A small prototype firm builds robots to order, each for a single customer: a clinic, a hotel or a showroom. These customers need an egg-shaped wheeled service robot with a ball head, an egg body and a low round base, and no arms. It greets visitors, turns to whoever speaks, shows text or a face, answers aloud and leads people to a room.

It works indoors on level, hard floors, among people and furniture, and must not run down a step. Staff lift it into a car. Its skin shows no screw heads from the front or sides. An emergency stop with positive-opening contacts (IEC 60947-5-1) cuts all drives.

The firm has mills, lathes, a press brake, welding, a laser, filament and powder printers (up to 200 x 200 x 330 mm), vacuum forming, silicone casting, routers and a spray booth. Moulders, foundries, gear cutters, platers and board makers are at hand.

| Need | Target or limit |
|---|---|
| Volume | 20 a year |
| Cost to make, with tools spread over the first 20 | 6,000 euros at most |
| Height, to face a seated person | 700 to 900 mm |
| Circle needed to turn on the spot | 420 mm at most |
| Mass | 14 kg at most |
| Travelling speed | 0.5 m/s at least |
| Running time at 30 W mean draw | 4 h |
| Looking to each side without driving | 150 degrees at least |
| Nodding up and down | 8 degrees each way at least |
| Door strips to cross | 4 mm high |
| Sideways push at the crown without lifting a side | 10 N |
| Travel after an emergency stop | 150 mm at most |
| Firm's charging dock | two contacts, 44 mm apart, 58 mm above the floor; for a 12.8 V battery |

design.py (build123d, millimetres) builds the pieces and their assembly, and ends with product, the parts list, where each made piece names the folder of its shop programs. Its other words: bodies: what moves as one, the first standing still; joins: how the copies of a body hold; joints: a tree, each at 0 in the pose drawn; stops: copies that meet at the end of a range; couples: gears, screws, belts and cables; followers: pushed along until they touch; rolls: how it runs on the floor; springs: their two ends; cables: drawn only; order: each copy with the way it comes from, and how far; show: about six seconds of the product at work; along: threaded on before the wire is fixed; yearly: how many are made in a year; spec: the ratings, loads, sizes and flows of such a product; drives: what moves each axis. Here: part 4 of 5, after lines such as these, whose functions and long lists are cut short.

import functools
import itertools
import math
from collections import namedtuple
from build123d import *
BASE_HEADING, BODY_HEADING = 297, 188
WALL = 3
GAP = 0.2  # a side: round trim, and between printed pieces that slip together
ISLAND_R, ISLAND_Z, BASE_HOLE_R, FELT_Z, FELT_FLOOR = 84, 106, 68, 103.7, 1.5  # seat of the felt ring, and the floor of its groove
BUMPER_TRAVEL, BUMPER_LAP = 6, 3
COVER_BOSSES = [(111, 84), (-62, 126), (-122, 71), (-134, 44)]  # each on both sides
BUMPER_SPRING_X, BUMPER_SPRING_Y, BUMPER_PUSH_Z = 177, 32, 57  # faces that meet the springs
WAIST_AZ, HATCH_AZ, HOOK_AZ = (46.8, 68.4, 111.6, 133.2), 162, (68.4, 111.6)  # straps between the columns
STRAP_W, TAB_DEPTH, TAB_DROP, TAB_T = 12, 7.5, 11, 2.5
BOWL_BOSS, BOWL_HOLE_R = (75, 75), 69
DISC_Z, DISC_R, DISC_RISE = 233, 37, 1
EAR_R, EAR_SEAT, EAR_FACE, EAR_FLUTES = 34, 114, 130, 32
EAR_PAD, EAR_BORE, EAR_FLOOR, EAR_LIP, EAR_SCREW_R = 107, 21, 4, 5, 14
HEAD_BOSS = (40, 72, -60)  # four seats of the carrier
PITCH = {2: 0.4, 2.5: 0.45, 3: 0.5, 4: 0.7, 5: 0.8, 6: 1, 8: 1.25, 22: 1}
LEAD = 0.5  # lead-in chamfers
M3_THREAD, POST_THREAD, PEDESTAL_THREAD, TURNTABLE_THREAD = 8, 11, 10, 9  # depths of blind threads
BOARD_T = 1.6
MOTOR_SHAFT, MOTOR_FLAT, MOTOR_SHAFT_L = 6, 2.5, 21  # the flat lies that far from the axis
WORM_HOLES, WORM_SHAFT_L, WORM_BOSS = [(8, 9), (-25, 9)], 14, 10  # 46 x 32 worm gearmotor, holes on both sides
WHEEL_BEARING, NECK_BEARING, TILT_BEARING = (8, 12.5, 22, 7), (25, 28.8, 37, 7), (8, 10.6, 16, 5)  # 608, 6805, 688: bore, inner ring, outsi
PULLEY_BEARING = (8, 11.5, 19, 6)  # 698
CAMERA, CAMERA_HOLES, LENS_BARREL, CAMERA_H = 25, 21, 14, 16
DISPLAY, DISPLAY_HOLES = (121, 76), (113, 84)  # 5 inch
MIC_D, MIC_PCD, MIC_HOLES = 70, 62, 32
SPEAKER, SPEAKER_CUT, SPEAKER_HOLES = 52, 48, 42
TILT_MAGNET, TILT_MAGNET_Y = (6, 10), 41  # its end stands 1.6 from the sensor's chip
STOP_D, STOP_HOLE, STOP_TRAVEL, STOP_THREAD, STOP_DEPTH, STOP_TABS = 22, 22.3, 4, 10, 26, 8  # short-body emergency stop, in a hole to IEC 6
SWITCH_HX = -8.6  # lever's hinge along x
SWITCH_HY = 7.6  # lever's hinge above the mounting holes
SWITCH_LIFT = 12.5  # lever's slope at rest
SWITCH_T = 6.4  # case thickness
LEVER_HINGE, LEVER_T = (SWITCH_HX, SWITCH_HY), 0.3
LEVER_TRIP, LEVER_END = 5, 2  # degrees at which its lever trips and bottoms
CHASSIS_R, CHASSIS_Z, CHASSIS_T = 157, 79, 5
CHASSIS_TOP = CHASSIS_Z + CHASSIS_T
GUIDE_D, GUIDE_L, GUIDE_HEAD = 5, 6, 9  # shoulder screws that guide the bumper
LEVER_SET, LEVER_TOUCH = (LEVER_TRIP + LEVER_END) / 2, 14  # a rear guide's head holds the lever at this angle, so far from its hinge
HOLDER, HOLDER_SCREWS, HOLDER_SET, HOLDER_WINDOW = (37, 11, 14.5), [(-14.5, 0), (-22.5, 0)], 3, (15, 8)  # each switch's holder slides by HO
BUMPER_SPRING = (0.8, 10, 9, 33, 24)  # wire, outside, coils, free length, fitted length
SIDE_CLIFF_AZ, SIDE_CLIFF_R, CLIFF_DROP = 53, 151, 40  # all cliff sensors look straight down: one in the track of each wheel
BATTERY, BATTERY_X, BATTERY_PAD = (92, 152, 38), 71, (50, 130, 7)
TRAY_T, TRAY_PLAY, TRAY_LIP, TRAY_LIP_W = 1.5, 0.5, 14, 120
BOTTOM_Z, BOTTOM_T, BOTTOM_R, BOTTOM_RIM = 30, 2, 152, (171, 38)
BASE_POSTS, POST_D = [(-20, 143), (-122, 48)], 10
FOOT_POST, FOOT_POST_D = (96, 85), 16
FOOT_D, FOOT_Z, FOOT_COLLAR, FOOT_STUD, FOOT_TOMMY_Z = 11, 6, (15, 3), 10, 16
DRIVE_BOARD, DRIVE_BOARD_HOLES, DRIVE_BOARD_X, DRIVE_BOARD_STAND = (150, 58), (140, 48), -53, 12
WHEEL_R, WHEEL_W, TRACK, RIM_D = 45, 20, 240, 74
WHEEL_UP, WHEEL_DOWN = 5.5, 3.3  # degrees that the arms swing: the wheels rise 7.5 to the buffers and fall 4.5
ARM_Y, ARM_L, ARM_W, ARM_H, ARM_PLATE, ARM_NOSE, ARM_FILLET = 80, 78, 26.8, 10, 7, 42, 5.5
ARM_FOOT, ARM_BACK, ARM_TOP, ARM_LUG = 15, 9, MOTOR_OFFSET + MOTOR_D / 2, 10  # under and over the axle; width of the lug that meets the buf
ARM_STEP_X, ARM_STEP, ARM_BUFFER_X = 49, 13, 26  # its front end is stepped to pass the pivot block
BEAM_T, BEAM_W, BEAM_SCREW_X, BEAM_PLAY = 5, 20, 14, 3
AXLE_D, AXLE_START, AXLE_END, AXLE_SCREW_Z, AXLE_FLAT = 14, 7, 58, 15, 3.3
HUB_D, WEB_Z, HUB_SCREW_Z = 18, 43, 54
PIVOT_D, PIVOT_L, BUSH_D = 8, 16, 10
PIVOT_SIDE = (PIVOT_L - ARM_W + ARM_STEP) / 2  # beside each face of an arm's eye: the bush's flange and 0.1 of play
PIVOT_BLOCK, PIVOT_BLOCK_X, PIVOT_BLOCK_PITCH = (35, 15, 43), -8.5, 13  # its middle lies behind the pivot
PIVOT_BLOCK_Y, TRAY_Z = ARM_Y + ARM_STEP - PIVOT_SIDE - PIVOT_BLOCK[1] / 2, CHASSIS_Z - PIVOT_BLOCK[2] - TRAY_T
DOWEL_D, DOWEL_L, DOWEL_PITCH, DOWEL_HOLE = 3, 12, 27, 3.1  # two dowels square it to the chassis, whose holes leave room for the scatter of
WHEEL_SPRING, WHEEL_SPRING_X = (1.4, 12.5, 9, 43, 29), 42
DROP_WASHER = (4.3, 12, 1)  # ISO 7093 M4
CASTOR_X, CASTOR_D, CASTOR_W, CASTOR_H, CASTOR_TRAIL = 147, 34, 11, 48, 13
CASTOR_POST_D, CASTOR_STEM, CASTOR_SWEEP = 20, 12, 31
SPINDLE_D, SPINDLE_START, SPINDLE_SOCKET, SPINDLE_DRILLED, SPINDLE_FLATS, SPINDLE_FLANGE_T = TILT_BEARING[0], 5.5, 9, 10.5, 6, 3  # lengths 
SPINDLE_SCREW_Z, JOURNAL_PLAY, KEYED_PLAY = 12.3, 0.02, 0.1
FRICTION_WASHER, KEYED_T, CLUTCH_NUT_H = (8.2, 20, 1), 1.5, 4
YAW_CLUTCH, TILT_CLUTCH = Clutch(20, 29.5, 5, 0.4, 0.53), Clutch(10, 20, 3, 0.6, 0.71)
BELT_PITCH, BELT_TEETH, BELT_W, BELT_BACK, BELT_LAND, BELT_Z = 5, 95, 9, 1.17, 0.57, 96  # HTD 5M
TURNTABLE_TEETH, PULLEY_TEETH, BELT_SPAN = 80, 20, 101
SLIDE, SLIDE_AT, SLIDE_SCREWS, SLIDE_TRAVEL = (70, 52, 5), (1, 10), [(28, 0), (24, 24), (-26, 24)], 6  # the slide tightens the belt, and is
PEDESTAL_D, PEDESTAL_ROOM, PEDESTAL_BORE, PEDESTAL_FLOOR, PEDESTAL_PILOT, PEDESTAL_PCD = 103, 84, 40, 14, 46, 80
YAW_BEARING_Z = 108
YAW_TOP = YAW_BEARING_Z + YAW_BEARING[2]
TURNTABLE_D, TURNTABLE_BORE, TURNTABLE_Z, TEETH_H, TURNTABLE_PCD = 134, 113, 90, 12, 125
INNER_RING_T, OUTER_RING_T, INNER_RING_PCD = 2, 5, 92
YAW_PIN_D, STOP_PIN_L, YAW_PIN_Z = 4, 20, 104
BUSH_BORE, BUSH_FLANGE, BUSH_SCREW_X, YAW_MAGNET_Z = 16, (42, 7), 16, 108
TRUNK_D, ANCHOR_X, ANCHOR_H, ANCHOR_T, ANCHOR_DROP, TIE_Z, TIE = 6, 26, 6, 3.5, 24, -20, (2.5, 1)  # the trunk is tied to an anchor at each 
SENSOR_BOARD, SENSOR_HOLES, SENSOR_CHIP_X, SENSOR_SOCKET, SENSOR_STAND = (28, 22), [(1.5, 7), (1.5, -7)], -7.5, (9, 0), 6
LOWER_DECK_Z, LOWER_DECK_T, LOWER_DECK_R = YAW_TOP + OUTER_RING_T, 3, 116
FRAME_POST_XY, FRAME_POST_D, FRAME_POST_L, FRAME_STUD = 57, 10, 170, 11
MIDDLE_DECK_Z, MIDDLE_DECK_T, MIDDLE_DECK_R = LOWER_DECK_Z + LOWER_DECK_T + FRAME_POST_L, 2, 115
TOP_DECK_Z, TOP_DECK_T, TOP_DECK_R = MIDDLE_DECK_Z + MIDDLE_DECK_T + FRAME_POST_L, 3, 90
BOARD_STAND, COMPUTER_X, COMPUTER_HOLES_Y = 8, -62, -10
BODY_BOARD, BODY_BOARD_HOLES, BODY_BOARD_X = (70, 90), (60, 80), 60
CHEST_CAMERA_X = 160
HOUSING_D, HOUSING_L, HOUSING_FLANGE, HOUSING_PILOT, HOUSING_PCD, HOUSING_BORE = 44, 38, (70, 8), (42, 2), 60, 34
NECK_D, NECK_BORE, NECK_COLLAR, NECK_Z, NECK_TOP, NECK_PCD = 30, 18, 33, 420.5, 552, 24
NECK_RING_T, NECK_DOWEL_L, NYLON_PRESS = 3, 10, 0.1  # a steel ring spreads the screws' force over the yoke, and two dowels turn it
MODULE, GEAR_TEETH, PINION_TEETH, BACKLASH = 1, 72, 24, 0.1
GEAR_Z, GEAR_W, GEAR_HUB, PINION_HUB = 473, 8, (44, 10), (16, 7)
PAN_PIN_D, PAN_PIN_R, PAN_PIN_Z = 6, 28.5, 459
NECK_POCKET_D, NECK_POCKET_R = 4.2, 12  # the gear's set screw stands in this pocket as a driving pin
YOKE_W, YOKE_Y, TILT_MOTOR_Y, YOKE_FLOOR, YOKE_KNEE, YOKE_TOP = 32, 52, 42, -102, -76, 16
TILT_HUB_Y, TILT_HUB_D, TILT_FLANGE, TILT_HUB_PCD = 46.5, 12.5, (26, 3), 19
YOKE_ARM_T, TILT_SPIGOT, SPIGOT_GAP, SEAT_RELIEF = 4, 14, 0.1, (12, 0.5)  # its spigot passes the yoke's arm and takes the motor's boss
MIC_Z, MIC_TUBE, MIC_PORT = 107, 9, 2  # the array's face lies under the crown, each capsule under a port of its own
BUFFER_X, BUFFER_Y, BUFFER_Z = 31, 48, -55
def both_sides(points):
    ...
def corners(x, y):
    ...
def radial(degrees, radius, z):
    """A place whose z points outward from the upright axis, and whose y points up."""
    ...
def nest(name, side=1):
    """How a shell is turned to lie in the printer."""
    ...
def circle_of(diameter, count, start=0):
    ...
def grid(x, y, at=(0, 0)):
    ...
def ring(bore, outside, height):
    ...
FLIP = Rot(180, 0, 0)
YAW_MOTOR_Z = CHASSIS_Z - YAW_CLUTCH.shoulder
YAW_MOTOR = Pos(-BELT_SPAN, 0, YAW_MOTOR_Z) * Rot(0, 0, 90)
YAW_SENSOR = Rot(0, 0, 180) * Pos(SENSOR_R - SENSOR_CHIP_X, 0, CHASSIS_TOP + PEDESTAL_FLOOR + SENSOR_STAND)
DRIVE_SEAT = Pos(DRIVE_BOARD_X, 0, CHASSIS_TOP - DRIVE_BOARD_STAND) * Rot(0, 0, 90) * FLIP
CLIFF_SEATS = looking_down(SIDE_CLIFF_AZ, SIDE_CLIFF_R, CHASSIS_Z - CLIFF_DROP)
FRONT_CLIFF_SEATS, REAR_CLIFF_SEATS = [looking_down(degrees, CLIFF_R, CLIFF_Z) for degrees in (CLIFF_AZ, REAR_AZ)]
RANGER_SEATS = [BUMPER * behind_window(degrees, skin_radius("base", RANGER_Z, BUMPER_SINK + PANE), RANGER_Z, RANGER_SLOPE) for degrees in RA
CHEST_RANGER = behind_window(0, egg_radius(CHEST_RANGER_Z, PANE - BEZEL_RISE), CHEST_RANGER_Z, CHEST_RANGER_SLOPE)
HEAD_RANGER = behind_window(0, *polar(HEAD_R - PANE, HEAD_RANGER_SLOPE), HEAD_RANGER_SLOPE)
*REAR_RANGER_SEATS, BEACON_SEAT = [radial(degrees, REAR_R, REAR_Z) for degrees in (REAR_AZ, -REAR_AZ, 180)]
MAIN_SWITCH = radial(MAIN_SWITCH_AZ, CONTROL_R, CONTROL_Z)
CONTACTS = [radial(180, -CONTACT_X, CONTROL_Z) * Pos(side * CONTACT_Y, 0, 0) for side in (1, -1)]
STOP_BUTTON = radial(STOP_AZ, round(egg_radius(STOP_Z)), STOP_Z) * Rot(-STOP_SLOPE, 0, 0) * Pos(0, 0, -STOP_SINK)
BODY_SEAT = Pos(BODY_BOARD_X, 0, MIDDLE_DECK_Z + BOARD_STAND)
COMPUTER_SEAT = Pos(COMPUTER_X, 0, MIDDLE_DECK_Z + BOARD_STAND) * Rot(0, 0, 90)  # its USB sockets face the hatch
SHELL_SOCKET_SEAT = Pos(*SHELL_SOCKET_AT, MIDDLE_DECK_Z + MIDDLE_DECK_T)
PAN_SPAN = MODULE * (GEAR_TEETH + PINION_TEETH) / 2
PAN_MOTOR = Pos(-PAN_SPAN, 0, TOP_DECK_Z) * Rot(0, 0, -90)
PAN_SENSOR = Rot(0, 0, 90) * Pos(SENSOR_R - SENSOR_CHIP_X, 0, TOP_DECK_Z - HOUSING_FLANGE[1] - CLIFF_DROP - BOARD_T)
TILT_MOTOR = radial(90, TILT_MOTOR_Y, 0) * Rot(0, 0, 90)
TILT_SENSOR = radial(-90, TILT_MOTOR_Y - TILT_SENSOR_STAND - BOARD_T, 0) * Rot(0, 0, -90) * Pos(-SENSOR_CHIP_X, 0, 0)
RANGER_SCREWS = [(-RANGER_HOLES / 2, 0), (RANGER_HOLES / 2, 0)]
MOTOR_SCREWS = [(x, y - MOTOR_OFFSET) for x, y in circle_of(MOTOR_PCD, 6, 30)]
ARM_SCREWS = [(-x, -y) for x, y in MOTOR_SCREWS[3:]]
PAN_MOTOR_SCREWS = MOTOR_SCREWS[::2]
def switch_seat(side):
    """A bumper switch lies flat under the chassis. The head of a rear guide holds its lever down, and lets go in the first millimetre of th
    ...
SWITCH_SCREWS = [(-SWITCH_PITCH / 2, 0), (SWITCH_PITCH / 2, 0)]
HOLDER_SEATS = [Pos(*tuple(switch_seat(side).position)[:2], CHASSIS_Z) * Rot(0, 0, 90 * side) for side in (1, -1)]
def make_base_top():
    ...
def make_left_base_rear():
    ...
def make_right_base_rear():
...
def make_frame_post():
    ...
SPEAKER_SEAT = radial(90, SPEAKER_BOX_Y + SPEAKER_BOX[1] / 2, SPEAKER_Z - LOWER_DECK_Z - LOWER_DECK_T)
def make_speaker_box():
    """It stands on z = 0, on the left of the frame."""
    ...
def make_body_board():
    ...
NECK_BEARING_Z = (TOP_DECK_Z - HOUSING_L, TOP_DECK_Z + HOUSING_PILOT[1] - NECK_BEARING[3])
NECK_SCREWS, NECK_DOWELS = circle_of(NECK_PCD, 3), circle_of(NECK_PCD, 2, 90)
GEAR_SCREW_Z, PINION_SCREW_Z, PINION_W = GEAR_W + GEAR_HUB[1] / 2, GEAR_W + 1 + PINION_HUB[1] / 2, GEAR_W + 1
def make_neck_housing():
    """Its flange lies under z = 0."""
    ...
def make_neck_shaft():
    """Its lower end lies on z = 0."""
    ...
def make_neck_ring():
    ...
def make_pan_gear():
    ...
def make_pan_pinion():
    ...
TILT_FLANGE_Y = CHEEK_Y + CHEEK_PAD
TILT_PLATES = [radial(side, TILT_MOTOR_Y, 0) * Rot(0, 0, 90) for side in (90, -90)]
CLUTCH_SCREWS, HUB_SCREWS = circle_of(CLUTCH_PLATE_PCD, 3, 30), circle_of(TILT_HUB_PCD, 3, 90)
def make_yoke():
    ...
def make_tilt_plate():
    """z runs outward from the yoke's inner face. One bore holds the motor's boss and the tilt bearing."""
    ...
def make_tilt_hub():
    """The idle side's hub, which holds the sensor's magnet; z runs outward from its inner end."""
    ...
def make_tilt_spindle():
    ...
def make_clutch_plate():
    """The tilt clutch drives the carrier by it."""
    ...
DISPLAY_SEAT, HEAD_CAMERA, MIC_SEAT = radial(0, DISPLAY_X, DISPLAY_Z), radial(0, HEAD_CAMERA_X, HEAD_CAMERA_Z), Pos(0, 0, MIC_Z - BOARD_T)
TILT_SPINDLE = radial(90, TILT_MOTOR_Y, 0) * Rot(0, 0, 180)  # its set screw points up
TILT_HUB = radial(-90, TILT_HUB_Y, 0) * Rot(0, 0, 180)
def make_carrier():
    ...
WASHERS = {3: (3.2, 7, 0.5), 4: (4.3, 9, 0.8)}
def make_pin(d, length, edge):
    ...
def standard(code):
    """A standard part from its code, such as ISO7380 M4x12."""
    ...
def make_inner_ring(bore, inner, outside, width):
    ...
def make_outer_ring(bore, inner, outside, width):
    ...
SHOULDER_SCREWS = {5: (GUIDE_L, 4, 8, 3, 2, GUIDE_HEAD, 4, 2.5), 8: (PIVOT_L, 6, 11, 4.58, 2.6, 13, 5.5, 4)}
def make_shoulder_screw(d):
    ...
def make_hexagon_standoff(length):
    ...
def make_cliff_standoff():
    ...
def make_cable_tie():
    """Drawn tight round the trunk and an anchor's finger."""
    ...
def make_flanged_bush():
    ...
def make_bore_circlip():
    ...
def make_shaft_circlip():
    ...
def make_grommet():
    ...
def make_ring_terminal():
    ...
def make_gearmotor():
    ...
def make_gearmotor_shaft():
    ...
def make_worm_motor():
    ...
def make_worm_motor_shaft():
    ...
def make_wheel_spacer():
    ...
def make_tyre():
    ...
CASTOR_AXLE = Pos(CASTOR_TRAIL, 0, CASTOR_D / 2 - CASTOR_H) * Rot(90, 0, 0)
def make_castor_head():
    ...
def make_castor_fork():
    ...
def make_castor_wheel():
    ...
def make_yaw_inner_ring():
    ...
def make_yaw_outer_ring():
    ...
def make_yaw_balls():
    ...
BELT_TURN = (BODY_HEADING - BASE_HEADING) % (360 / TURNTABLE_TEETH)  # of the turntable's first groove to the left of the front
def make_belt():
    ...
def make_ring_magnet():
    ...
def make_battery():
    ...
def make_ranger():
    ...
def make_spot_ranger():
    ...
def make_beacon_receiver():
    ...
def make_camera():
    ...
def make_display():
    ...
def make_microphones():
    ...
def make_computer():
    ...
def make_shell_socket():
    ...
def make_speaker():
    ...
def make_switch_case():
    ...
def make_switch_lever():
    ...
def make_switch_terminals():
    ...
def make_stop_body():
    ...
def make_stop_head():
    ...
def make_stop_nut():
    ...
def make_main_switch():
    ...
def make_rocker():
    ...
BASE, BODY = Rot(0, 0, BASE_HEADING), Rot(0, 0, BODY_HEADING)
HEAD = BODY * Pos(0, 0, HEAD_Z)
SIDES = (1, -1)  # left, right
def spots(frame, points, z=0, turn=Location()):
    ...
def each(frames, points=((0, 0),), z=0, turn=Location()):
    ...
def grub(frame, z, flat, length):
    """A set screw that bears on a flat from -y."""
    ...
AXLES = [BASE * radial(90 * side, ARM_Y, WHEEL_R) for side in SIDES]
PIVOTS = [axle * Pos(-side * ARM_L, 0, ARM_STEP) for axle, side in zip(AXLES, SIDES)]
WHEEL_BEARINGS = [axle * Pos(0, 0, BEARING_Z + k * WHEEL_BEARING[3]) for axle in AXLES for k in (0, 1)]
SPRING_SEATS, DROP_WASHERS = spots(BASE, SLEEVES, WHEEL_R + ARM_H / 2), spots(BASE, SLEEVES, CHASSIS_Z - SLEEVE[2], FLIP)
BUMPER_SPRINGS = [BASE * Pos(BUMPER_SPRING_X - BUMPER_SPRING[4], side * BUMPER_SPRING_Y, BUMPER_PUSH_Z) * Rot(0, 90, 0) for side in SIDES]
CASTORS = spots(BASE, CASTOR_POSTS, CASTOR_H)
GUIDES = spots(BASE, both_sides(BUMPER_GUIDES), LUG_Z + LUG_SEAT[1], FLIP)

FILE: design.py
SWITCHES, HOLDERS = [BASE * switch_seat(side) for side in SIDES], [BASE * seat for seat in HOLDER_SEATS]
LEVER_HELD = Pos(*LEVER_HINGE) * Rot(0, 0, LEVER_SET - SWITCH_LIFT) * Pos(-SWITCH_HX, -SWITCH_HY)
RANGERS = [*[BASE * seat for seat in RANGER_SEATS], BODY * CHEST_RANGER, HEAD * HEAD_RANGER]
REAR_RANGERS = [BASE * seat for seat in REAR_RANGER_SEATS]
CLIFFS = [BASE * seat for seat in CLIFF_SEATS + FRONT_CLIFF_SEATS + REAR_CLIFF_SEATS]
TERMINALS = [BASE * seat * Pos(0, 0, -2) * FLIP * Rot(0, 0, 90 + side * 45) for seat, side in zip(CONTACTS, SIDES)]
PULLEY, PULLEY_TURN = BASE * YAW_MOTOR * Rot(0, 0, 90), (BELT_TURN * TURNTABLE_TEETH - 180) / PULLEY_TEETH
SPINDLE_BEARING, UPPER_BEARING, UNDER_SLIDE = [BASE * YAW_MOTOR * Pos(0, 0, z) for z in (SEAT_Z, UPPER_SEAT_Z, YAW_CLUTCH.shoulder - SLIDE[2])]
CLUTCHES = {name: [spindle * Pos(0, 0, clutch_stack(clutch)[name]) for spindle, clutch in ((PULLEY, YAW_CLUTCH), (HEAD * TILT_SPINDLE, TILT_CLUTCH))] for name in clutch_stack(YAW_CLUTCH)}
PINION = BODY * Pos(-PAN_SPAN, 0, 0) * Rot(0, 0, 180 / PINION_TEETH)
SPEAKER_BOXES = [BODY * Rot(0, 0, turn) * Pos(0, 0, LOWER_DECK_Z + LOWER_DECK_T) for turn in (0, 180)]
SPEAKERS = [box * SPEAKER_SEAT for box in SPEAKER_BOXES]
CHEST_CAMERA = BODY * radial(0, CHEST_CAMERA_X - BOARD_T, DISC_Z)
WAIST = [BODY * radial(side * degrees, *waist_screw(degrees)) for side in SIDES for degrees in (*WAIST_AZ, HATCH_AZ)]
TILT_BEARINGS = [HEAD * seat * Pos(0, 0, SEAT_Z) for seat in TILT_PLATES]
ANCHORS = [BASE * Pos(0, 0, CHASSIS_TOP + PEDESTAL_FLOOR), BODY * Pos(0, 0, MIDDLE_DECK_Z + MIDDLE_DECK_T) * Rot(0, 0, -90)]
EARS = [HEAD * radial(90 * side, EAR_SEAT, 0) for side in SIDES]
LOWER_DECK_TOP, TOP_DECK_TOP = LOWER_DECK_Z + LOWER_DECK_T, TOP_DECK_Z + TOP_DECK_T

HARDWARE = {  # name: code, places
    "Drive board standoff": ("STANDOFF M3x12", spots(BASE * DRIVE_SEAT, grid(*DRIVE_BOARD_HOLES), -DRIVE_BOARD_STAND)),
    "Drive board screw": ("ISO7380 M3x6", spots(BASE * DRIVE_SEAT, grid(*DRIVE_BOARD_HOLES), BOARD_T)),
    "Tray screw": ("ISO7380 M4x10", spots(BASE, TRAY_HOLES, TRAY_Z, FLIP)),
    "Base post screw": ("ISO7380 M4x14", spots(BASE, both_sides(BASE_POSTS), CHASSIS_TOP)),
    "Bottom screw": ("ISO7380 M4x10", spots(BASE, both_sides(BASE_POSTS), BOTTOM_Z, FLIP)),
    "Foot post screw": ("ISO7380 M5x14", spots(BASE, both_sides([FOOT_POST]), CHASSIS_TOP)),
    "Castor screw": ("ISO7380 M8x16", each(CASTORS, z=CHASSIS_TOP - CASTOR_H)),
    "Arc screw": ("TAPPING 2.9x13", spots(BASE, arc_screws(1) + arc_screws(-1), CHASSIS_TOP)),
    "Ranger insert": ("INSERT M2x3", each(RANGERS, RANGER_SCREWS, BOARD_T, FLIP)),
    "Ranger screw": ("ISO4762 M2x4", each(RANGERS, RANGER_SCREWS, 0, FLIP)),
    "Arc sensor screw": ("TAPPING 2.9x9.5", each([*CLIFFS[2:], *REAR_RANGERS, BASE * BEACON_SEAT], RANGER_SCREWS, BOARD_T)),
    "Cliff screw": ("ISO7380 M3x6", each(CLIFFS[:2], RANGER_SCREWS, BOARD_T)),
    "Cliff standoff screw": ("ISO7380 M3x10", spots(BASE, cliff_posts(), CHASSIS_TOP)),
    "Switch screw": ("TAPPING 2.2x13", each(HOLDERS, SWITCH_SCREWS, -GAP)),
    "Holder washer": ("ISO7089 M3", each(HOLDERS, HOLDER_SCREWS, -HOLDER[2], FLIP)),
    "Holder screw": ("ISO4762 M3x20", each(HOLDERS, HOLDER_SCREWS, -HOLDER[2] - WASHERS[3][2], FLIP)),
    "Cover insert": ("INSERT M4x6", spots(BASE, both_sides(COVER_BOSSES), CHASSIS_TOP, FLIP)),
    "Cover screw": ("ISO7380 M4x12", spots(BASE, both_sides(COVER_BOSSES), CHASSIS_Z, FLIP)),
    "Bumper insert": ("INSERT M4x6", GUIDES),
    "Contact washer": ("DIN137 M4", each(TERMINALS, z=0.75)),
    "Contact nut": ("ISO4032 M4", each(TERMINALS, z=1.25)),
    "Drop nut": ("CLINCH M4", spots(BASE, SLEEVES, CHASSIS_TOP)),
    "Drop screw": ("ISO4762 M4x50", each(DROP_WASHERS, z=DROP_WASHER[2])),
    "Pivot block screw": ("ISO7380 M4x14", spots(BASE, pivot_block_holes(PIVOT_BLOCK_PITCH), CHASSIS_TOP)),
    "Pivot dowel": (f"ISO2338 {DOWEL_D}x{DOWEL_L}", spots(BASE, pivot_block_holes(DOWEL_PITCH), CHASSIS_TOP - DOWEL_L)),
    "Arm buffer": ("FOOT 10x3", spots(BASE, ARM_BUFFERS, CHASSIS_Z)),
    "Beam screw": ("ISO7380 M4x14", spots(BASE, BEAM_SCREWS, WHEEL_R - ARM_FOOT - BEAM_T, FLIP)),
    "Wheel motor screw": ("ISO4762 M3x10", each(AXLES, ARM_SCREWS, ARM_PLATE)),
    "Axle set screw": ("ISO4026 M4x5", [grub(axle, AXLE_SCREW_Z, MOTOR_FLAT, 5) for axle in AXLES]),
    "Wheel set screw": ("ISO4026 M4x5", [grub(axle, HUB_SCREW_Z, AXLE_FLAT, 5) for axle in AXLES]),
    "Yaw motor washer": ("ISO7089 M3", spots(BASE * YAW_MOTOR, both_sides(WORM_HOLES), YAW_CLUTCH.shoulder)),
    "Yaw motor screw": ("ISO4762 M3x25", spots(BASE * YAW_MOTOR, both_sides(WORM_HOLES), YAW_CLUTCH.shoulder + WASHERS[3][2])),
    "Pulley set screw": ("ISO4026 M3x4", [grub(PULLEY, SPINDLE_SCREW_Z, MOTOR_FLAT, 4)]),
    "Slide nut": ("CLINCH M4", spots(BASE * YAW_MOTOR, SLIDE_SCREWS, CHASSIS_TOP - YAW_MOTOR_Z)),
    "Slide washer": ("ISO7089 M4", spots(UNDER_SLIDE, SLIDE_SCREWS, 0, FLIP)),
    "Slide screw": ("ISO4762 M4x14", spots(UNDER_SLIDE, SLIDE_SCREWS, -WASHERS[4][2], FLIP)),
    "Clutch nut": ("ISO4035 M8", CLUTCHES["nut"]),
    "Pedestal screw": ("ISO7380 M5x14", spots(BASE, circle_of(PEDESTAL_PCD, 6), CHASSIS_Z, FLIP)),
    "Yaw stop pin": (f"ISO2338 {YAW_PIN_D}x{STOP_PIN_L}", spots(BASE, [YAW_PIN], YAW_PIN_Z)),
    "Clamp ring screw": ("ISO7380 M3x8", spots(BASE, circle_of(INNER_RING_PCD, 6, 30), YAW_TOP + INNER_RING_T)),
    "Yaw sensor screw": ("ISO7380 M3x5", spots(BASE * YAW_SENSOR, SENSOR_HOLES, BOARD_T)),
    "Anchor screw": ("ISO7380 M3x10", each(ANCHORS, [(ANCHOR_X, 0)], ANCHOR_H)),
    "Anchor nut": ("CLINCH M3", spots(ANCHORS[1], [(ANCHOR_X, 0)], -MIDDLE_DECK_T, FLIP)),
    "Turntable screw": ("ISO4762 M4x16", spots(BODY, circle_of(TURNTABLE_PCD, 6), LOWER_DECK_TOP)),
    "Bush screw": ("TAPPING 2.9x9.5", spots(BODY, [(BUSH_SCREW_X, 0), (-BUSH_SCREW_X, 0)], LOWER_DECK_TOP)),
    "Bowl insert": ("INSERT M4x6", spots(BODY, corners(*BOWL_BOSS), LOWER_DECK_Z)),
    "Bowl screw": ("ISO7380 M4x10", spots(BODY, corners(*BOWL_BOSS), LOWER_DECK_TOP)),
    "Frame screw": ("ISO7380 M5x12", spots(BODY, FRAME_POSTS, LOWER_DECK_Z, FLIP)),
    "Frame nut": ("ISO7040 M5", spots(BODY, FRAME_POSTS, TOP_DECK_TOP)),
    "Box screw": ("TAPPING 2.9x9.5", spots(BODY, speaker_feet(), LOWER_DECK_Z, FLIP)),
    "Speaker screw": ("TAPPING 2.9x6.5", each(SPEAKERS, grid(SPEAKER_HOLES, SPEAKER_HOLES), 0.8)),
    "Body board standoff": ("STANDOFF M3x8", spots(BODY * BODY_SEAT, grid(*BODY_BOARD_HOLES), -BOARD_STAND)),
    "Body board screw": ("ISO7380 M3x6", spots(BODY * BODY_SEAT, grid(*BODY_BOARD_HOLES), BOARD_T)),
    "Computer standoff": ("STANDOFF M2.5x8", spots(BODY * COMPUTER_SEAT, COMPUTER_SCREWS, -BOARD_STAND)),
    "Computer screw": ("ISO7380 M2.5x6", spots(BODY * COMPUTER_SEAT, COMPUTER_SCREWS, BOARD_T)),
    "Chest camera screw": ("TAPPING 2.2x6.5", spots(CHEST_CAMERA, grid(CAMERA_HOLES, CAMERA_HOLES), 0, FLIP)),
    "Waist insert": ("INSERT M3x4", WAIST),
    "Waist screw": ("ISO7380 M3x6", each(WAIST, z=TAB_T)),
    "Housing screw": ("ISO7380 M4x10", spots(BODY, circle_of(HOUSING_PCD, 4, 45), TOP_DECK_TOP)),
    "Pan stop pin": (f"ISO2338 {PAN_PIN_D}x{STOP_PIN_L}", spots(BODY, [(PAN_PIN_R, 0)], PAN_PIN_Z)),
    "Pan motor screw": ("ISO7380 M3x6", spots(BODY * PAN_MOTOR, PAN_MOTOR_SCREWS, TOP_DECK_T)),
    "Pan sensor screw": ("ISO7380 M3x6", spots(BODY * PAN_SENSOR, SENSOR_HOLES, 0, FLIP)),
    "Pinion set screw": ("ISO4026 M4x5", [grub(PINION, GEAR_Z - LEAD + PINION_SCREW_Z, MOTOR_FLAT, 5)]),
    "Gear set screw": ("ISO4026 M4x10", [grub(BODY, GEAR_Z + GEAR_SCREW_Z, NECK_POCKET_R, 10)]),
    "Neck dowel": (f"ISO2338 {DOWEL_D}x{NECK_DOWEL_L}", spots(BODY, NECK_DOWELS, NECK_TOP - NECK_DOWEL_L / 2)),
    "Neck screw": ("ISO4762 M3x16", spots(HEAD, NECK_SCREWS, YOKE_FLOOR + NECK_RING_T)),
    "Tilt motor screw": ("ISO7380 M3x14", spots(TILT_BEARINGS[0], both_sides(WORM_HOLES), TILT_BEARING[3])),
    "Tilt plate insert": ("INSERT M3x4", spots(HEAD * TILT_PLATES[1], both_sides(WORM_HOLES), YOKE_ARM_T)),
    "Tilt plate screw": ("ISO7380 M3x10", spots(TILT_BEARINGS[1], both_sides(WORM_HOLES), TILT_BEARING[3])),
    "Tilt sensor screw": ("TAPPING 2.9x6.5", spots(HEAD * TILT_SENSOR, SENSOR_HOLES, 0, FLIP)),
    "Tilt set screw": ("ISO4026 M3x4", [grub(HEAD * TILT_SPINDLE, SPINDLE_SCREW_Z, MOTOR_FLAT, 4)]),

    "Hub screw": ("TAPPING 2.9x9.5", spots(CLUTCHES["second washer"][1], CLUTCH_SCREWS)
                  + spots(HEAD * TILT_HUB, HUB_SCREWS, TILT_FLANGE_Y + TILT_FLANGE[1] - TILT_HUB_Y)),
    "Tilt buffer": ("FOOT 10x3", [HEAD * Pos(way * BUFFER_X, BUFFER_Y, BUFFER_Z) * Rot(0, 90 * way, 0) for way in (1, -1)]),
    "Display screw": ("TAPPING 2.9x9.5", spots(HEAD * DISPLAY_SEAT, grid(*DISPLAY_HOLES), BOARD_T)),
    "Head camera screw": ("TAPPING 2.2x6.5", spots(HEAD * HEAD_CAMERA, grid(CAMERA_HOLES, CAMERA_HOLES), BOARD_T)),
    "Microphone screw": ("TAPPING 2.9x9.5", spots(HEAD * MIC_SEAT, grid(MIC_HOLES, MIC_HOLES), 0, FLIP)),
    "Carrier insert": ("INSERT M3x4", spots(HEAD, corners(*HEAD_BOSS[:2]), HEAD_BOSS[2])),
    "Carrier screw": ("ISO7380 M3x8", spots(HEAD, corners(*HEAD_BOSS[:2]), HEAD_BOSS[2] + 4)),
    "Ear insert": ("INSERT M3x4", each(EARS, ear_screws())),
    "Ear screw": ("ISO7380 M3x8", each(EARS, ear_screws(), EAR_FLOOR)),
}


def hardware(name):
    code, places = HARDWARE[name]
    return [place * standard(code) for place in places]


def placed(piece, places):
    return [place * piece for place in places]


if __name__ == "__main__":
    sensor, magnet, gearmotor, gear_shaft, worm_motor, worm_shaft = (make_angle_sensor(), make_ring_magnet(), make_gearmotor(), make_gearmotor_shaft(),
                                                                     make_worm_motor(), make_worm_motor_shaft())
    spot_ranger, camera = make_spot_ranger(), make_camera()
    assembly = Compound(children=[
        BASE * Pos(0, 0, CHASSIS_Z) * make_chassis(),  # Chassis-1
        BASE * make_base_top(),  # Base top-1
        BASE * make_left_base_rear(),  # Left base rear-1
        BASE * make_right_base_rear(),  # Right base rear-1
        BASE * make_base_hatch(),  # Base hatch-1
        BASE * nest("bumper").inverse() * make_bumper(),  # Bumper-1
        BASE * make_base_window(),  # Base window-1
        BASE * make_soft_nose(),  # Soft nose-1
        BASE * make_bottom_cover(),  # Bottom cover-1
        *placed(make_base_post(), spots(BASE, both_sides(BASE_POSTS), BOTTOM_Z + BOTTOM_T)),  # Base post
        *placed(make_foot_post(), spots(BASE, both_sides([FOOT_POST]), BOTTOM_Z + BOTTOM_T)),  # Foot post
        *placed(make_anti_tip_foot(), spots(BASE, both_sides([FOOT_POST]), FOOT_Z)),  # Anti-tip foot
        *placed(make_castor_post(), CASTORS),  # Castor post
        *placed(make_castor_head(), CASTORS),  # Castor head
        *placed(make_castor_fork(), CASTORS),  # Castor fork
        *placed(make_castor_wheel(), each(CASTORS, turn=CASTOR_AXLE)),  # Castor wheel
        BASE * Pos(BATTERY_X, 0, TRAY_Z) * make_battery_tray(),  # Battery tray-1
        BASE * Pos(BATTERY_X, 0, TRAY_Z + TRAY_T) * make_battery(),  # Battery-1
        BASE * Pos(BATTERY_X, 0, CHASSIS_Z) * FLIP * make_battery_pad(),  # Battery pad-1
        BASE * DRIVE_SEAT * make_drive_board(),  # Drive board-1
        BASE * make_sensor_arc(),  # Sensor arc-1
        BASE * make_rear_arc(),  # Rear arc-1
        BASE * BEACON_SEAT * make_beacon_receiver(),  # Beacon receiver-1
        *placed(make_ranger_hood(), each(RANGERS, z=BOARD_T)),  # Ranger hood
        *placed(make_ranger(), RANGERS),  # Ranger
        *placed(spot_ranger, REAR_RANGERS),  # Rear ranger
        *placed(spot_ranger, CLIFFS),  # Cliff sensor
        *placed(make_cliff_standoff(), spots(BASE, cliff_posts(), CHASSIS_Z, FLIP)),  # Cliff standoff
        *placed(make_switch_case(), SWITCHES),  # Bumper switch
        *placed(make_switch_lever(), each(SWITCHES, turn=LEVER_HELD)),  # Bumper switch lever
        *placed(make_switch_terminals(), SWITCHES),  # Bumper switch terminals
        *placed(make_switch_holder(), HOLDERS),  # Switch holder
        *placed(make_bumper_spring(), BUMPER_SPRINGS),  # Bumper spring
        *placed(make_shoulder_screw(GUIDE_D), GUIDES),  # Bumper guide
        BODY * STOP_BUTTON * make_stop_body(),  # Stop button body-1
        BODY * STOP_BUTTON * make_stop_head(),  # Stop button head-1
        BODY * STOP_BUTTON * make_stop_nut(),  # Stop button nut-1
        BASE * MAIN_SWITCH * make_main_switch(),  # Main switch-1
        BASE * MAIN_SWITCH * make_rocker(),  # Main switch rocker-1
        *placed(make_charging_contact(), [BASE * seat * FLIP for seat in CONTACTS]),  # Charging contact
        *placed(make_ring_terminal(), TERMINALS),  # Ring terminal
        AXLES[0] * make_left_wheel_arm(),  # Left wheel arm-1
        AXLES[1] * make_right_wheel_arm(),  # Right wheel arm-1
        BASE * Pos(0, 0, WHEEL_R - ARM_FOOT - BEAM_T) * make_cross_beam(),  # Cross beam-1
        *placed(make_pivot_block(), spots(BASE, both_sides([(ARM_L, PIVOT_BLOCK_Y)]), WHEEL_R)),  # Pivot block
        *placed(make_shoulder_screw(PIVOT_D), each(PIVOTS, z=-PIVOT_SIDE)),  # Pivot screw
        *placed(make_flanged_bush(), [pivot * end for pivot in PIVOTS for end in (Pos(0, 0, ARM_W - ARM_STEP), FLIP)]),  # Pivot bush
        *placed(make_wheel_spring(), SPRING_SEATS),  # Wheel spring
        *placed(make_drop_sleeve(), spots(BASE, SLEEVES, CHASSIS_Z)),  # Drop sleeve
        *placed(ring(*DROP_WASHER), DROP_WASHERS),  # Drop washer
        *placed(gearmotor, each(AXLES, turn=Rot(0, 0, 180))),  # Wheel motor
        *placed(gear_shaft, AXLES),  # Wheel motor shaft
        *placed(make_axle(), AXLES),  # Axle
        *placed(make_outer_ring(*WHEEL_BEARING), WHEEL_BEARINGS),  # Wheel bearing outer ring
        *placed(make_inner_ring(*WHEEL_BEARING), WHEEL_BEARINGS),  # Wheel bearing inner ring
        *placed(make_bore_circlip(), each(AXLES, z=HUB_START)),  # Wheel circlip
        *placed(make_wheel_spacer(), each(AXLES, z=HUB_START)),  # Wheel spacer
        *placed(make_wheel_rim(), AXLES),  # Wheel rim
        *placed(make_tyre(), each(AXLES, z=RIM_Z)),  # Tyre
        BASE * Pos(0, 0, CHASSIS_TOP) * make_pedestal(),  # Pedestal-1
        BASE * Pos(0, 0, YAW_BEARING_Z) * make_yaw_inner_ring(),  # Yaw bearing inner ring-1
        BASE * Pos(0, 0, YAW_BEARING_Z) * make_yaw_balls(),  # Yaw bearing balls-1
        BODY * Pos(0, 0, YAW_BEARING_Z) * make_yaw_outer_ring(),  # Yaw bearing outer ring-1
        BASE * Pos(0, 0, YAW_TOP) * make_inner_clamp_ring(),  # Inner clamp ring-1
        BODY * Pos(0, 0, YAW_TOP) * make_outer_clamp_ring(),  # Outer clamp ring-1
        BODY * Pos(0, 0, TURNTABLE_Z) * make_turntable(),  # Turntable-1
        BASE * YAW_MOTOR * worm_motor,  # Yaw motor-1
        PULLEY * worm_shaft,  # Yaw motor shaft-1
        BASE * YAW_MOTOR * make_yaw_slide(),  # Yaw slide-1
        SPINDLE_BEARING * make_outer_ring(*TILT_BEARING),  # Spindle bearing outer ring-1
        SPINDLE_BEARING * make_inner_ring(*TILT_BEARING),  # Spindle bearing inner ring-1
        UPPER_BEARING * make_outer_ring(*PULLEY_BEARING),  # Pulley bearing outer ring-1
        UPPER_BEARING * make_inner_ring(*PULLEY_BEARING),  # Pulley bearing inner ring-1
        PULLEY * make_yaw_spindle(),  # Yaw spindle-1
        *placed(ring(*FRICTION_WASHER), CLUTCHES["first washer"] + CLUTCHES["second washer"]),  # Friction washer
        *placed(make_keyed_washer(), CLUTCHES["keyed washer"]),  # Keyed washer
        CLUTCHES["spring"][0] * make_disc_spring(YAW_CLUTCH),  # Yaw disc spring-1
        CLUTCHES["spring"][1] * make_disc_spring(TILT_CLUTCH),  # Tilt disc spring-1
        CLUTCHES["driven"][0] * Rot(0, 0, PULLEY_TURN) * make_yaw_pulley(),  # Yaw pulley-1
        BASE * Pos(0, 0, BELT_Z) * make_belt(),  # Yaw belt-1
        BASE * Pos(0, 0, FELT_Z) * make_felt_ring(),  # Felt ring-1
        *placed(make_cable_anchor(), ANCHORS),  # Cable anchor
        *placed(make_cable_tie(), each(ANCHORS, z=TIE_Z)),  # Cable tie
        *placed(sensor, [BASE * YAW_SENSOR, BODY * PAN_SENSOR, HEAD * TILT_SENSOR]),  # Angle sensor
        *placed(make_hexagon_standoff(SENSOR_STAND), spots(BASE * YAW_SENSOR, SENSOR_HOLES, -SENSOR_STAND)),  # Yaw sensor standoff
        *placed(magnet, [BODY * Pos(0, 0, YAW_MAGNET_Z), BODY * Pos(0, 0, NECK_Z)]),  # Ring magnet
        BODY * Pos(0, 0, LOWER_DECK_Z) * make_cable_bush(),  # Cable bush-1
        BODY * Pos(0, 0, LOWER_DECK_Z) * make_lower_deck(),  # Lower deck-1
        BODY * Pos(0, 0, MIDDLE_DECK_Z) * make_middle_deck(),  # Middle deck-1
        BODY * Pos(0, 0, TOP_DECK_Z) * make_top_deck(),  # Top deck-1
        *placed(make_frame_post(), spots(BODY, FRAME_POSTS, LOWER_DECK_TOP) + spots(BODY, FRAME_POSTS, MIDDLE_DECK_Z + MIDDLE_DECK_T)),  # Frame post
        *placed(make_grommet(), spots(BODY, GROMMETS, MIDDLE_DECK_Z + MIDDLE_DECK_T)),  # Grommet
        *placed(make_speaker_box(), SPEAKER_BOXES),  # Speaker box
        *placed(make_speaker(), SPEAKERS),  # Speaker
        BODY * BODY_SEAT * make_body_board(),  # Body board-1
        BODY * COMPUTER_SEAT * make_computer(),  # Computer-1
        BODY * SHELL_SOCKET_SEAT * make_shell_socket(),  # Shell socket-1
        BODY * nest("bowl").inverse() * make_left_bowl(),  # Left bowl-1
        BODY * nest("bowl", -1).inverse() * make_right_bowl(),  # Right bowl-1
        BODY * nest("band").inverse() * make_left_band(),  # Left band-1
        BODY * nest("band", -1).inverse() * make_right_band(),  # Right band-1
        BODY * nest("flank").inverse() * make_left_flank(),  # Left flank-1
        BODY * nest("flank", -1).inverse() * make_right_flank(),  # Right flank-1
        BODY * make_left_shoulder(),  # Left shoulder-1
        BODY * make_right_shoulder(),  # Right shoulder-1
        BODY * make_chin(),  # Chin-1
        BODY * make_hatch(),  # Hatch-1
        BODY * make_chest_bezel(),  # Chest bezel-1
        BODY * make_chest_window(),  # Chest window-1
        BODY * make_chest_disc(),  # Chest disc-1
        BODY * make_light_strip(),  # Light strip-1
        CHEST_CAMERA * camera,  # Chest camera-1
        BODY * Pos(0, 0, TOP_DECK_Z) * make_neck_housing(),  # Neck housing-1
        BODY * Pos(0, 0, NECK_Z) * make_neck_shaft(),  # Neck shaft-1
        *placed(make_outer_ring(*NECK_BEARING), [BODY * Pos(0, 0, z) for z in NECK_BEARING_Z]),  # Neck bearing outer ring
        *placed(make_inner_ring(*NECK_BEARING), [BODY * Pos(0, 0, z) for z in NECK_BEARING_Z]),  # Neck bearing inner ring
        BODY * Pos(0, 0, NECK_BEARING_Z[0] - 1.2) * make_shaft_circlip(),  # Neck circlip-1
        *placed(make_hexagon_standoff(CLIFF_DROP), spots(BODY * PAN_SENSOR, SENSOR_HOLES, BOARD_T + CLIFF_DROP, FLIP)),  # Pan sensor standoff
        BODY * PAN_MOTOR * gearmotor,  # Pan motor-1
        PINION * Pos(0, 0, TOP_DECK_Z) * gear_shaft,  # Pan motor shaft-1
        PINION * Pos(0, 0, GEAR_Z - LEAD) * make_pan_pinion(),  # Pan pinion-1
        BODY * Pos(0, 0, GEAR_Z) * make_pan_gear(),  # Pan gear-1
        HEAD * make_yoke(),  # Yoke-1
        HEAD * Pos(0, 0, YOKE_FLOOR) * make_neck_ring(),  # Neck ring-1
        HEAD * TILT_MOTOR * worm_motor,  # Tilt motor-1
        HEAD * TILT_SPINDLE * worm_shaft,  # Tilt motor shaft-1
        *placed(make_tilt_plate(), [HEAD * seat for seat in TILT_PLATES]),  # Tilt plate
        *placed(make_outer_ring(*TILT_BEARING), TILT_BEARINGS),  # Tilt bearing outer ring
        *placed(make_inner_ring(*TILT_BEARING), TILT_BEARINGS),  # Tilt bearing inner ring
        HEAD * TILT_SPINDLE * make_tilt_spindle(),  # Tilt spindle-1
        CLUTCHES["driven"][1] * make_clutch_plate(),  # Clutch plate-1
        HEAD * TILT_HUB * make_tilt_hub(),  # Tilt hub-1
        HEAD * radial(-90, TILT_MAGNET_Y, 0) * make_pin(*TILT_MAGNET, 0.2),  # Tilt magnet-1
        HEAD * make_carrier(),  # Carrier-1
        HEAD * DISPLAY_SEAT * make_display(),  # Display-1
        HEAD * HEAD_CAMERA * camera,  # Head camera-1
        HEAD * MIC_SEAT * make_microphones(),  # Microphone array-1
        HEAD * Pos(0, 0, MIC_Z) * make_microphone_gasket(),  # Microphone gasket-1
        HEAD * nest("lower head").inverse() * make_lower_head(),  # Lower head-1
        HEAD * nest("upper head").inverse() * make_upper_head(),  # Upper head-1
        HEAD * make_visor(),  # Visor-1
        HEAD * make_head_strip(),  # Head strip-1
        *placed(make_ear_ring(), EARS),  # Ear ring
        *placed(make_ear_cap(), each(EARS, z=EAR_FACE - EAR_SEAT)),  # Ear cap
        *hardware("Drive board standoff"),  # Drive board standoff
        *hardware("Drive board screw"),  # Drive board screw
        *hardware("Tray screw"),  # Tray screw
        *hardware("Base post screw"),  # Base post screw
        *hardware("Bottom screw"),  # Bottom screw
        *hardware("Foot post screw"),  # Foot post screw
        *hardware("Castor screw"),  # Castor screw
        *hardware("Arc screw"),  # Arc screw
        *hardware("Ranger insert"),  # Ranger insert
        *hardware("Ranger screw"),  # Ranger screw
        *hardware("Arc sensor screw"),  # Arc sensor screw
        *hardware("Cliff screw"),  # Cliff screw
        *hardware("Cliff standoff screw"),  # Cliff standoff screw
        *hardware("Switch screw"),  # Switch screw
        *hardware("Holder washer"),  # Holder washer
        *hardware("Holder screw"),  # Holder screw
        *hardware("Cover insert"),  # Cover insert
        *hardware("Cover screw"),  # Cover screw
        *hardware("Bumper insert"),  # Bumper insert
        *hardware("Contact washer"),  # Contact washer
        *hardware("Contact nut"),  # Contact nut
        *hardware("Drop nut"),  # Drop nut
        *hardware("Drop screw"),  # Drop screw
        *hardware("Pivot block screw"),  # Pivot block screw
        *hardware("Pivot dowel"),  # Pivot dowel
        *hardware("Arm buffer"),  # Arm buffer
        *hardware("Beam screw"),  # Beam screw
        *hardware("Wheel motor screw"),  # Wheel motor screw
        *hardware("Axle set screw"),  # Axle set screw
        *hardware("Wheel set screw"),  # Wheel set screw
        *hardware("Yaw motor washer"),  # Yaw motor washer
        *hardware("Yaw motor screw"),  # Yaw motor screw
        *hardware("Pulley set screw"),  # Pulley set screw
        *hardware("Slide nut"),  # Slide nut
        *hardware("Slide washer"),  # Slide washer
        *hardware("Slide screw"),  # Slide screw
        *hardware("Clutch nut"),  # Clutch nut
        *hardware("Pedestal screw"),  # Pedestal screw
        *hardware("Yaw stop pin"),  # Yaw stop pin
        *hardware("Clamp ring screw"),  # Clamp ring screw
        *hardware("Yaw sensor screw"),  # Yaw sensor screw
        *hardware("Anchor screw"),  # Anchor screw
        *hardware("Anchor nut"),  # Anchor nut
        *hardware("Turntable screw"),  # Turntable screw
        *hardware("Bush screw"),  # Bush screw
        *hardware("Bowl insert"),  # Bowl insert
        *hardware("Bowl screw"),  # Bowl screw
        *hardware("Frame screw"),  # Frame screw
        *hardware("Frame nut"),  # Frame nut
        *hardware("Box screw"),  # Box screw
        *hardware("Speaker screw"),  # Speaker screw
        *hardware("Body board standoff"),  # Body board standoff
        *hardware("Body board screw"),  # Body board screw
        *hardware("Computer standoff"),  # Computer standoff
        *hardware("Computer screw"),  # Computer screw
        *hardware("Chest camera screw"),  # Chest camera screw
        *hardware("Waist insert"),  # Waist insert
        *hardware("Waist screw"),  # Waist screw
        *hardware("Housing screw"),  # Housing screw
        *hardware("Pan stop pin"),  # Pan stop pin
        *hardware("Pan motor screw"),  # Pan motor screw
        *hardware("Pan sensor screw"),  # Pan sensor screw
        *hardware("Pinion set screw"),  # Pinion set screw
        *hardware("Gear set screw"),  # Gear set screw
        *hardware("Neck dowel"),  # Neck dowel
        *hardware("Neck screw"),  # Neck screw
        *hardware("Tilt motor screw"),  # Tilt motor screw
        *hardware("Tilt plate insert"),  # Tilt plate insert
        *hardware("Tilt plate screw"),  # Tilt plate screw
        *hardware("Tilt sensor screw"),  # Tilt sensor screw
        *hardware("Tilt set screw"),  # Tilt set screw
        *hardware("Hub screw"),  # Hub screw
        *hardware("Tilt buffer"),  # Tilt buffer
        *hardware("Display screw"),  # Display screw
        *hardware("Head camera screw"),  # Head camera screw
        *hardware("Microphone screw"),  # Microphone screw
        *hardware("Carrier insert"),  # Carrier insert
        *hardware("Carrier screw"),  # Carrier screw
        *hardware("Ear insert"),  # Ear insert
        *hardware("Ear screw"),  # Ear screw
    ])


# ================================================================ the product
def copies(name, *numbers):
    """The copies with these numbers; all of them, if it is hardware and none is given."""
    return [f"{name}-{k}" for k in numbers or range(1, len(HARDWARE[name][1]) + 1)]


def upto(name, count):
    return copies(name, *range(1, count + 1))


def one(*names):
    return [copy for name in names for copy in (copies(name) if name in HARDWARE else [f"{name}-1"])]


def ranger_copies(n):
    return [f"Ranger-{n}", f"Ranger hood-{n}", *copies("Ranger insert", 2 * n - 1, 2 * n), *copies("Ranger screw", 2 * n - 1, 2 * n)]


def at(frame, *point):
    return [round(v, 3) for v in (frame * Pos(*(point or (0, 0, 0)))).position]


def way(frame, *vector):
    return [round(b - a, 5) for a, b in zip(frame.position, (frame * Pos(*vector)).position)]


def made(finishes):
    return {name: {"folder": name.lower().replace(" ", "_").replace("-", "_"), "material": material, "finish": finish}
            for (material, finish), names in finishes.items() for name in names}


def thread(d, start, end, male=False, point=(0, 0)):
    return {"male": male, "d": d, "pitch": PITCH[d], "from": [*point, start], "to": [*point, end]}


def bought(what, material, finish, grams, **more):
    return {"bought": what, "material": material, "finish": finish, "grams": grams, **more}


def unit(what, parts):
    return {name: bought(what, material, finish, grams, **({"threads": threads} if threads else {})) for name, (material, finish, grams, *threads) in parts.items()}


def gearmotor_unit(name, what, grams):
    return unit(what, {name: ("steel", "zinc steel", grams, *[thread(3, 0, -3.5, point=p) for p in MOTOR_SCREWS]), f"{name} shaft": ("steel", "steel", 7)})


def worm_motor_unit(name, what):
    return unit(what, {name: ("zinc alloy", "zinc alloy", 147, *[thread(3, 0, -5, point=p) for p in both_sides(WORM_HOLES)]), f"{name} shaft": ("steel", "steel", 8.6)})


def shoulder_screw(d, what, grams):
    _, size, reach, _, neck, *_ = SHOULDER_SCREWS[d]
    return bought(what, "alloy steel 12.9", "blackened steel", grams, threads=[thread(size, -neck, -reach, True)])


def hexagon_standoff(length, grams):
    return bought(f"brass hexagon spacer M3 x {length} with a stud of 6", "brass", "brass", grams,
                  threads=[thread(3, -0.75, -6, True), thread(3, length, max(length - 6, 1.5))])


PIECES = made({
    ("PA12", "#ecebe6 paint"): ["Base top", "Left base rear", "Right base rear", "Base hatch", "Bumper", "Left bowl", "Right bowl", "Left flank", "Right flank", "Left shoulder",
                                "Right shoulder", "Chin", "Hatch", "Lower head", "Upper head", "Ear ring", "Ear cap"],
    ("PA12", "#111214 paint"): ["Left band", "Right band", "Chest disc"],
    ("PA12", "#c4c2bc paint"): ["Chest bezel", "Head strip"],
    ("PA12", "white plastic"): ["Sensor arc", "Rear arc", "Switch holder", "Cable bush", "Cable anchor", "Speaker box", "Yoke", "Carrier"],
    ("PA12", "black plastic"): ["Ranger hood"],
    ("acrylic", "#0b0d0f plastic"): ["Visor", "Chest window", "Base window"],
    ("ABS", "black plastic"): ["Bottom cover"],
    ("aluminium 5052-H32", "aluminium"): ["Inner clamp ring", "Outer clamp ring", "Lower deck", "Middle deck", "Top deck"],
    ("aluminium 6061-T6", "aluminium"): ["Base post", "Foot post", "Anti-tip foot", "Castor post", "Drop sleeve", "Left wheel arm", "Right wheel arm", "Wheel rim", "Pedestal", "Turntable",
                                         "Frame post", "Neck housing", "Neck shaft", "Chassis", "Yaw pulley", "Yaw slide", "Tilt plate"],
    ("galvanised steel DX51D", "zinc steel"): ["Battery tray"],
    ("mild steel S235", "zinc steel"): ["Pivot block", "Cross beam"],
    ("stainless steel 303", "stainless steel"): ["Axle", "Tilt hub", "Tilt spindle", "Yaw spindle"],
    ("stainless steel 304", "stainless steel"): ["Clutch plate", "Keyed washer", "Neck ring"],
    ("brass C360", "brass"): ["Pan pinion"],
    ("brass C360", "nickel"): ["Charging contact"],
    ("acetal (POM)", "white plastic"): ["Pan gear"],
    ("spring steel", "spring steel"): ["Wheel spring", "Bumper spring"],
    ("felt", "dark grey felt"): ["Felt ring"],
    ("foam", "black foam"): ["Battery pad", "Microphone gasket", "Soft nose"],
    ("FR4", "green plastic"): ["Drive board", "Body board", "Angle sensor"],
})
PIECES["Base post"]["threads"] = [thread(4, 0, POST_THREAD), thread(4, BASE_POST_L, BASE_POST_L - POST_THREAD)]
PIECES["Foot post"]["threads"] = [thread(6, 0, POST_THREAD), thread(5, BASE_POST_L, BASE_POST_L - POST_THREAD)]
PIECES["Anti-tip foot"]["threads"] = [thread(6, FOOT_L + 1.5, FOOT_L + FOOT_STUD, True)]
PIECES["Charging contact"]["threads"] = [thread(4, 1.5, CONTACT_STUD, True)]
PIECES["Frame post"]["threads"] = [thread(5, 0, FRAME_STUD), thread(5, FRAME_POST_L + 1.5, FRAME_POST_L + FRAME_STUD, True)]
for name, clutch in (("Yaw spindle", YAW_CLUTCH), ("Tilt spindle", TILT_CLUTCH)):
    PIECES[name]["threads"] = [thread(SPINDLE_D, clutch_stack(clutch)["second washer"] + 0.5, clutch_stack(clutch)["end"], True)]
SPOT_UNIT = bought("infrared time-of-flight ranger module, one beam of 25 degrees, 3.3 V 20 mA, I2C with a shutdown pin", "FR4", "blue plastic", 2)
CAMERA_UNIT = bought("USB camera module 25 x 25 with M12 lens, 5 V 0.2 A", "FR4", "black plastic", 9)
PIECES |= {
    **{name: {"bought": code} for name, (code, _) in HARDWARE.items()},
    **{f"{name} bearing {part} ring": {"bought": f"BEARING {code}"} for name, code in (("Wheel", 608), ("Neck", 6805), ("Tilt", 688), ("Spindle", 688), ("Pulley", 698)) for part in ("inner", "outer")},
    **gearmotor_unit("Wheel motor", "gear motor 37 mm, 70:1, 12 V 15 W, 150 rpm free, 115 rpm at 0.6 N m, 2 N m peak, encoder", 200),
    **gearmotor_unit("Pan motor", "gear motor 37 mm, 12 V, 60 rpm, 0.5 N m, encoder", 170),
    **worm_motor_unit("Yaw motor", "worm gear motor, self-locking, 46 x 32, 12 V 4 W, 30 rpm, 0.5 N m"),
    **worm_motor_unit("Tilt motor", "worm gear motor, self-locking, 46 x 32, 12 V 4 W, 10 rpm, 1 N m"),

    **unit("thin section bearing 100 x 116 x 8, four-point, 9.4 kN", {"Yaw bearing inner ring": ("bearing steel", "ground steel", 48.9),
           "Yaw bearing outer ring": ("bearing steel", "ground steel", 52.7), "Yaw bearing balls": ("steel balls in a brass cage", "brass", 14.7)}),
    **unit("swivel castor 34 x 11 with a metal wheel, stem M8 x 12, 20 kg", {"Castor head": ("zinc steel", "zinc steel", 18, thread(8, 0, CASTOR_STEM, True)),
           "Castor fork": ("zinc steel", "zinc steel", 22), "Castor wheel": ("aluminium", "aluminium", 26)}),
    **unit("subminiature microswitch with lever, 20 x 10, 5 A, solder", {"Bumper switch": ("pbt", "black plastic", 1.3), "Bumper switch lever": ("stainless steel 301", "stainless steel", 0.15),
                                                                         "Bumper switch terminals": ("brass", "silver-plated", 0.28)}),
    **unit("emergency stop button 22 mm, short body, 40 mm mushroom head, twist release, 2 NC with positive opening, 3 A",
           {"Stop button body": ("pa6", "yellow plastic", 13, thread(STOP_D, 0, -STOP_THREAD, True)), "Stop button head": ("pa6", "red plastic", 11),
            "Stop button nut": ("nickel brass", "nickel", 4, thread(STOP_D, -WALL, -WALL - 3))}),
    **unit("snap-in rocker switch for a 23 mm hole, on-off, 16 A", {"Main switch": ("pa6", "black plastic", 6), "Main switch rocker": ("pc", "black plastic", 2.5)}),
    "Bumper guide": shoulder_screw(GUIDE_D, "shoulder screw 5 x 6, M4, 12.9", 3.4),
    "Drop washer": bought("large or penny washer ISO7093 M4, 12 x 1, zinc steel", "mild steel", "zinc steel", 0.77),
    "Pivot screw": shoulder_screw(PIVOT_D, "shoulder screw 8 x 16, M6, ISO 7379, 12.9", 13.5),
    "Cliff standoff": bought("hexagon standoff M3 x 40, female-female, 5.5 across flats, brass", "brass", "brass", 8.16,
                             threads=[thread(3, 0, M3_THREAD), thread(3, CLIFF_DROP, CLIFF_DROP - M3_THREAD)]),
    "Pan sensor standoff": hexagon_standoff(CLIFF_DROP, 8.9),
    "Yaw sensor standoff": hexagon_standoff(SENSOR_STAND, 1.4),
    "Pivot bush": bought("flanged plain bush 8 x 10 x 7.5, flange 15, plastic", "filled pa6 with solid lubricant", "dark grey plastic", 0.45),
    "Wheel spacer": bought("spacer ring 8.2 x 12 x 4, steel", "steel", "zinc steel", 1.9),
    "Wheel circlip": bought("bore circlip DIN 472 22 x 1, groove 23 x 1.1", "spring steel", "blackened spring steel", 1),
    "Neck circlip": bought("shaft circlip DIN 471 25 x 1.2, groove 23.9 x 1.3", "spring steel", "blackened spring steel", 1.8),
    "Grommet": bought("rubber grommet for a 25 mm hole, 25 x 19, 2 mm panel", "rubber", "black rubber", 3, flexible=True),
    "Cable tie": bought("cable tie 2.5 x 100, nylon, 80 N", "pa66", "natural white nylon", 0.3, flexible=True),
    "Ring terminal": bought("insulated ring lug M4 for 1 mm2", "copper, tinned", "tin", 0.6),
    "Tyre": bought("solid rubber tyre 90 x 20, bore 74", "rubber", "black rubber", 46),
    "Friction washer": bought("friction washer 8.2 x 20 x 1, moulded clutch lining", "phenolic friction lining", "dark brown plastic", 0.5),
    "Yaw disc spring": bought("disc spring DIN 2093 C, 16 x 8.2 x 0.4, 0.9 high when free, 154 N", "spring steel 51CrV4", "blackened spring steel", 0.47, flexible=True),
    "Tilt disc spring": bought("disc spring DIN 2093 B, 16 x 8.2 x 0.6, 1.05 high when free, 410 N", "spring steel 51CrV4", "blackened spring steel", 0.7, flexible=True),
    "Shell socket": bought("snap-in panel connector, wire to wire, 10 ways, keyed and latched, 5 A", "pa66", "black plastic", 2.6),
    "Yaw belt": bought("timing belt round-tooth 5 mm, 9 wide, endless, 475 long, 95 teeth", "rubber", "black rubber", 14.5, flexible=True),
    "Ring magnet": bought("ring magnet 32 x 22 x 4, magnetised across, neodymium", "neodymium", "nickel", 12.7),
    "Tilt magnet": bought("rod magnet 6 x 10, magnetised across, neodymium", "neodymium", "nickel", 2.1),
    "Battery": bought("LiFePO4 battery pack 12.8 V 10 Ah with protection board and thermistor", "lithium cells", "blue plastic", 1200),
    "Ranger": bought("infrared time-of-flight ranger module, 8 x 8 zones over 60 x 60 degrees, 3.3 V 0.1 A, I2C with a shutdown pin", "FR4", "blue plastic", 2),
    "Rear ranger": SPOT_UNIT,
    "Cliff sensor": SPOT_UNIT,
    "Beacon receiver": bought("infrared receiver module for the dock's coded beams, 38 kHz, 3.3 V 1 mA", "FR4", "black plastic", 2),
    "Chest camera": CAMERA_UNIT,
    "Head camera": CAMERA_UNIT,
    "Display": bought("5 inch 800 x 480 HDMI display module with a power socket, 5 V 0.4 A", "glass", "black plastic", 125),
    "Microphone array": bought("round USB microphone array, 8 + 1 capsules, 70 mm, 5 V 0.15 A", "FR4", "black plastic", 15),
    "Computer": bought("single-board computer 85 x 56 with heat sink, 5 V 6 W", "FR4", "green plastic", 62),
    "Speaker": bought("loudspeaker 52 mm, square frame, 4 ohm, 5 W", "zinc steel", "black paint", 106),
    "Light strip": bought("self-adhesive RGB LED strip 8 x 110, 5 V 1 W", "polyimide", "white plastic", 2, flexible=True),
}

BODIES = {"base": ["Chassis-1"]}
JOINTS, STOPS, SPRINGS, FOLLOWERS, JOINS = [], [], [], [], []
UPWARD, DOWNWARD, AHEAD, ASTERN, LEFT = [0, 0, 1], [0, 0, -1], way(BASE, 1, 0, 0), way(BASE, -1, 0, 0), way(BASE, 0, 1, 0)


def joint(name, kind, on, moves, place, axis, parts, **more):
    BODIES[moves] = parts
    JOINTS.append({"name": name, "type": kind, "on": on, "moves": moves, "at": place, "axis": axis, **more})


def join(how, hosts, parts):
    """Each part to its host; one host may stand for all."""
    JOINS.extend([part, f"{hosts}-1" if isinstance(hosts, str) else hosts[k * len(hosts) // len(parts)], how] for k, part in enumerate(parts))


joint("bumper", "slide", "base", "bumper", at(BASE, BUMPER_SPRING_X, 0, CHASSIS_TOP), ASTERN,
      one("Bumper", "Base window", "Soft nose", "Bumper insert") + upto("Ranger", 5) + upto("Ranger hood", 5) + upto("Ranger insert", 10) + upto("Ranger screw", 10) + upto("Bumper guide", 4),
      range=[0, BUMPER_TRAVEL])
STOPS += [{"joint": "bumper", "at": end, "between": ["Bumper guide-2", "Chassis-1"]} for end in (0, BUMPER_TRAVEL)]
joint("suspension", "hinge", "base", "wheel arms", at(PIVOTS[0]), LEFT,
      one("Left wheel arm", "Right wheel arm", "Cross beam", "Beam screw", "Wheel motor screw") + upto("Wheel motor", 2) + upto("Wheel circlip", 2) + upto("Pivot bush", 4)
      + upto("Wheel bearing outer ring", 4), range=[-WHEEL_DOWN, WHEEL_UP], holds_by="load", lifted=True)
STOPS += [{"joint": "suspension", "at": end, "between": ["Left wheel arm-1", stop]} for end, stop in ((WHEEL_UP, "Arm buffer-1"), (-WHEEL_DOWN, "Drop washer-1"))]
for n, side in ((1, "left"), (2, "right")):
    arm, pair = f"{side.title()} wheel arm-1", (2 * n - 1, 2 * n)
    joint(f"{side} wheel", "hinge", "wheel arms", f"{side} wheel", at(AXLES[n - 1], 0, 0, TRACK / 2 - ARM_Y), LEFT,
          [f"{name}-{n}" for name in ("Tyre", "Wheel rim", "Wheel spacer", "Axle", "Wheel motor shaft", "Axle set screw", "Wheel set screw")] + copies("Wheel bearing inner ring", *pair))
    joint(f"{side} bumper switch", "hinge", "base", f"{side} switch lever", at(SWITCHES[n - 1], *LEVER_HINGE, SWITCH_T / 2), way(SWITCHES[n - 1], 0, 0, -1),
          [f"Bumper switch lever-{n}"], range=[LEVER_SET - SWITCH_LIFT, LEVER_SET - LEVER_END])
    FOLLOWERS.append({"joint": f"{side} bumper switch", "between": [f"Bumper switch lever-{n}", f"Bumper guide-{2 * n}"], "toward": -1})
    SPRINGS += [{"copy": f"Wheel spring-{n}", "from": ["wheel arms", at(SPRING_SEATS[n - 1])], "to": ["base", at(SPRING_SEATS[n - 1], 0, 0, WHEEL_SPRING[4])]},
                {"copy": f"Bumper spring-{n}", "from": ["base", at(BUMPER_SPRINGS[n - 1])], "to": ["bumper", at(BUMPER_SPRINGS[n - 1], 0, 0, BUMPER_SPRING[4])]}]
    join("press", [arm], copies("Pivot bush", *pair) + copies("Wheel bearing outer ring", *pair))
    join("snap", [arm], [f"Wheel circlip-{n}"])
for n, end in ((1, "front"), (2, "rear"), (3, "right rear")):
    joint(f"{end} castor swivel", "hinge", "base", f"{end} fork", at(CASTORS[n - 1]), UPWARD, [f"Castor fork-{n}"])
    joint(f"{end} castor wheel", "hinge", f"{end} fork", f"{end} castor wheel", at(CASTORS[n - 1] * CASTOR_AXLE), LEFT, [f"Castor wheel-{n}"])
joint("main switch", "hinge", "base", "rocker", at(BASE * MAIN_SWITCH), way(BASE * MAIN_SWITCH, -1, 0, 0), ["Main switch rocker-1"], range=[0, 20])
YAW_POSE = BODY_HEADING - BASE_HEADING
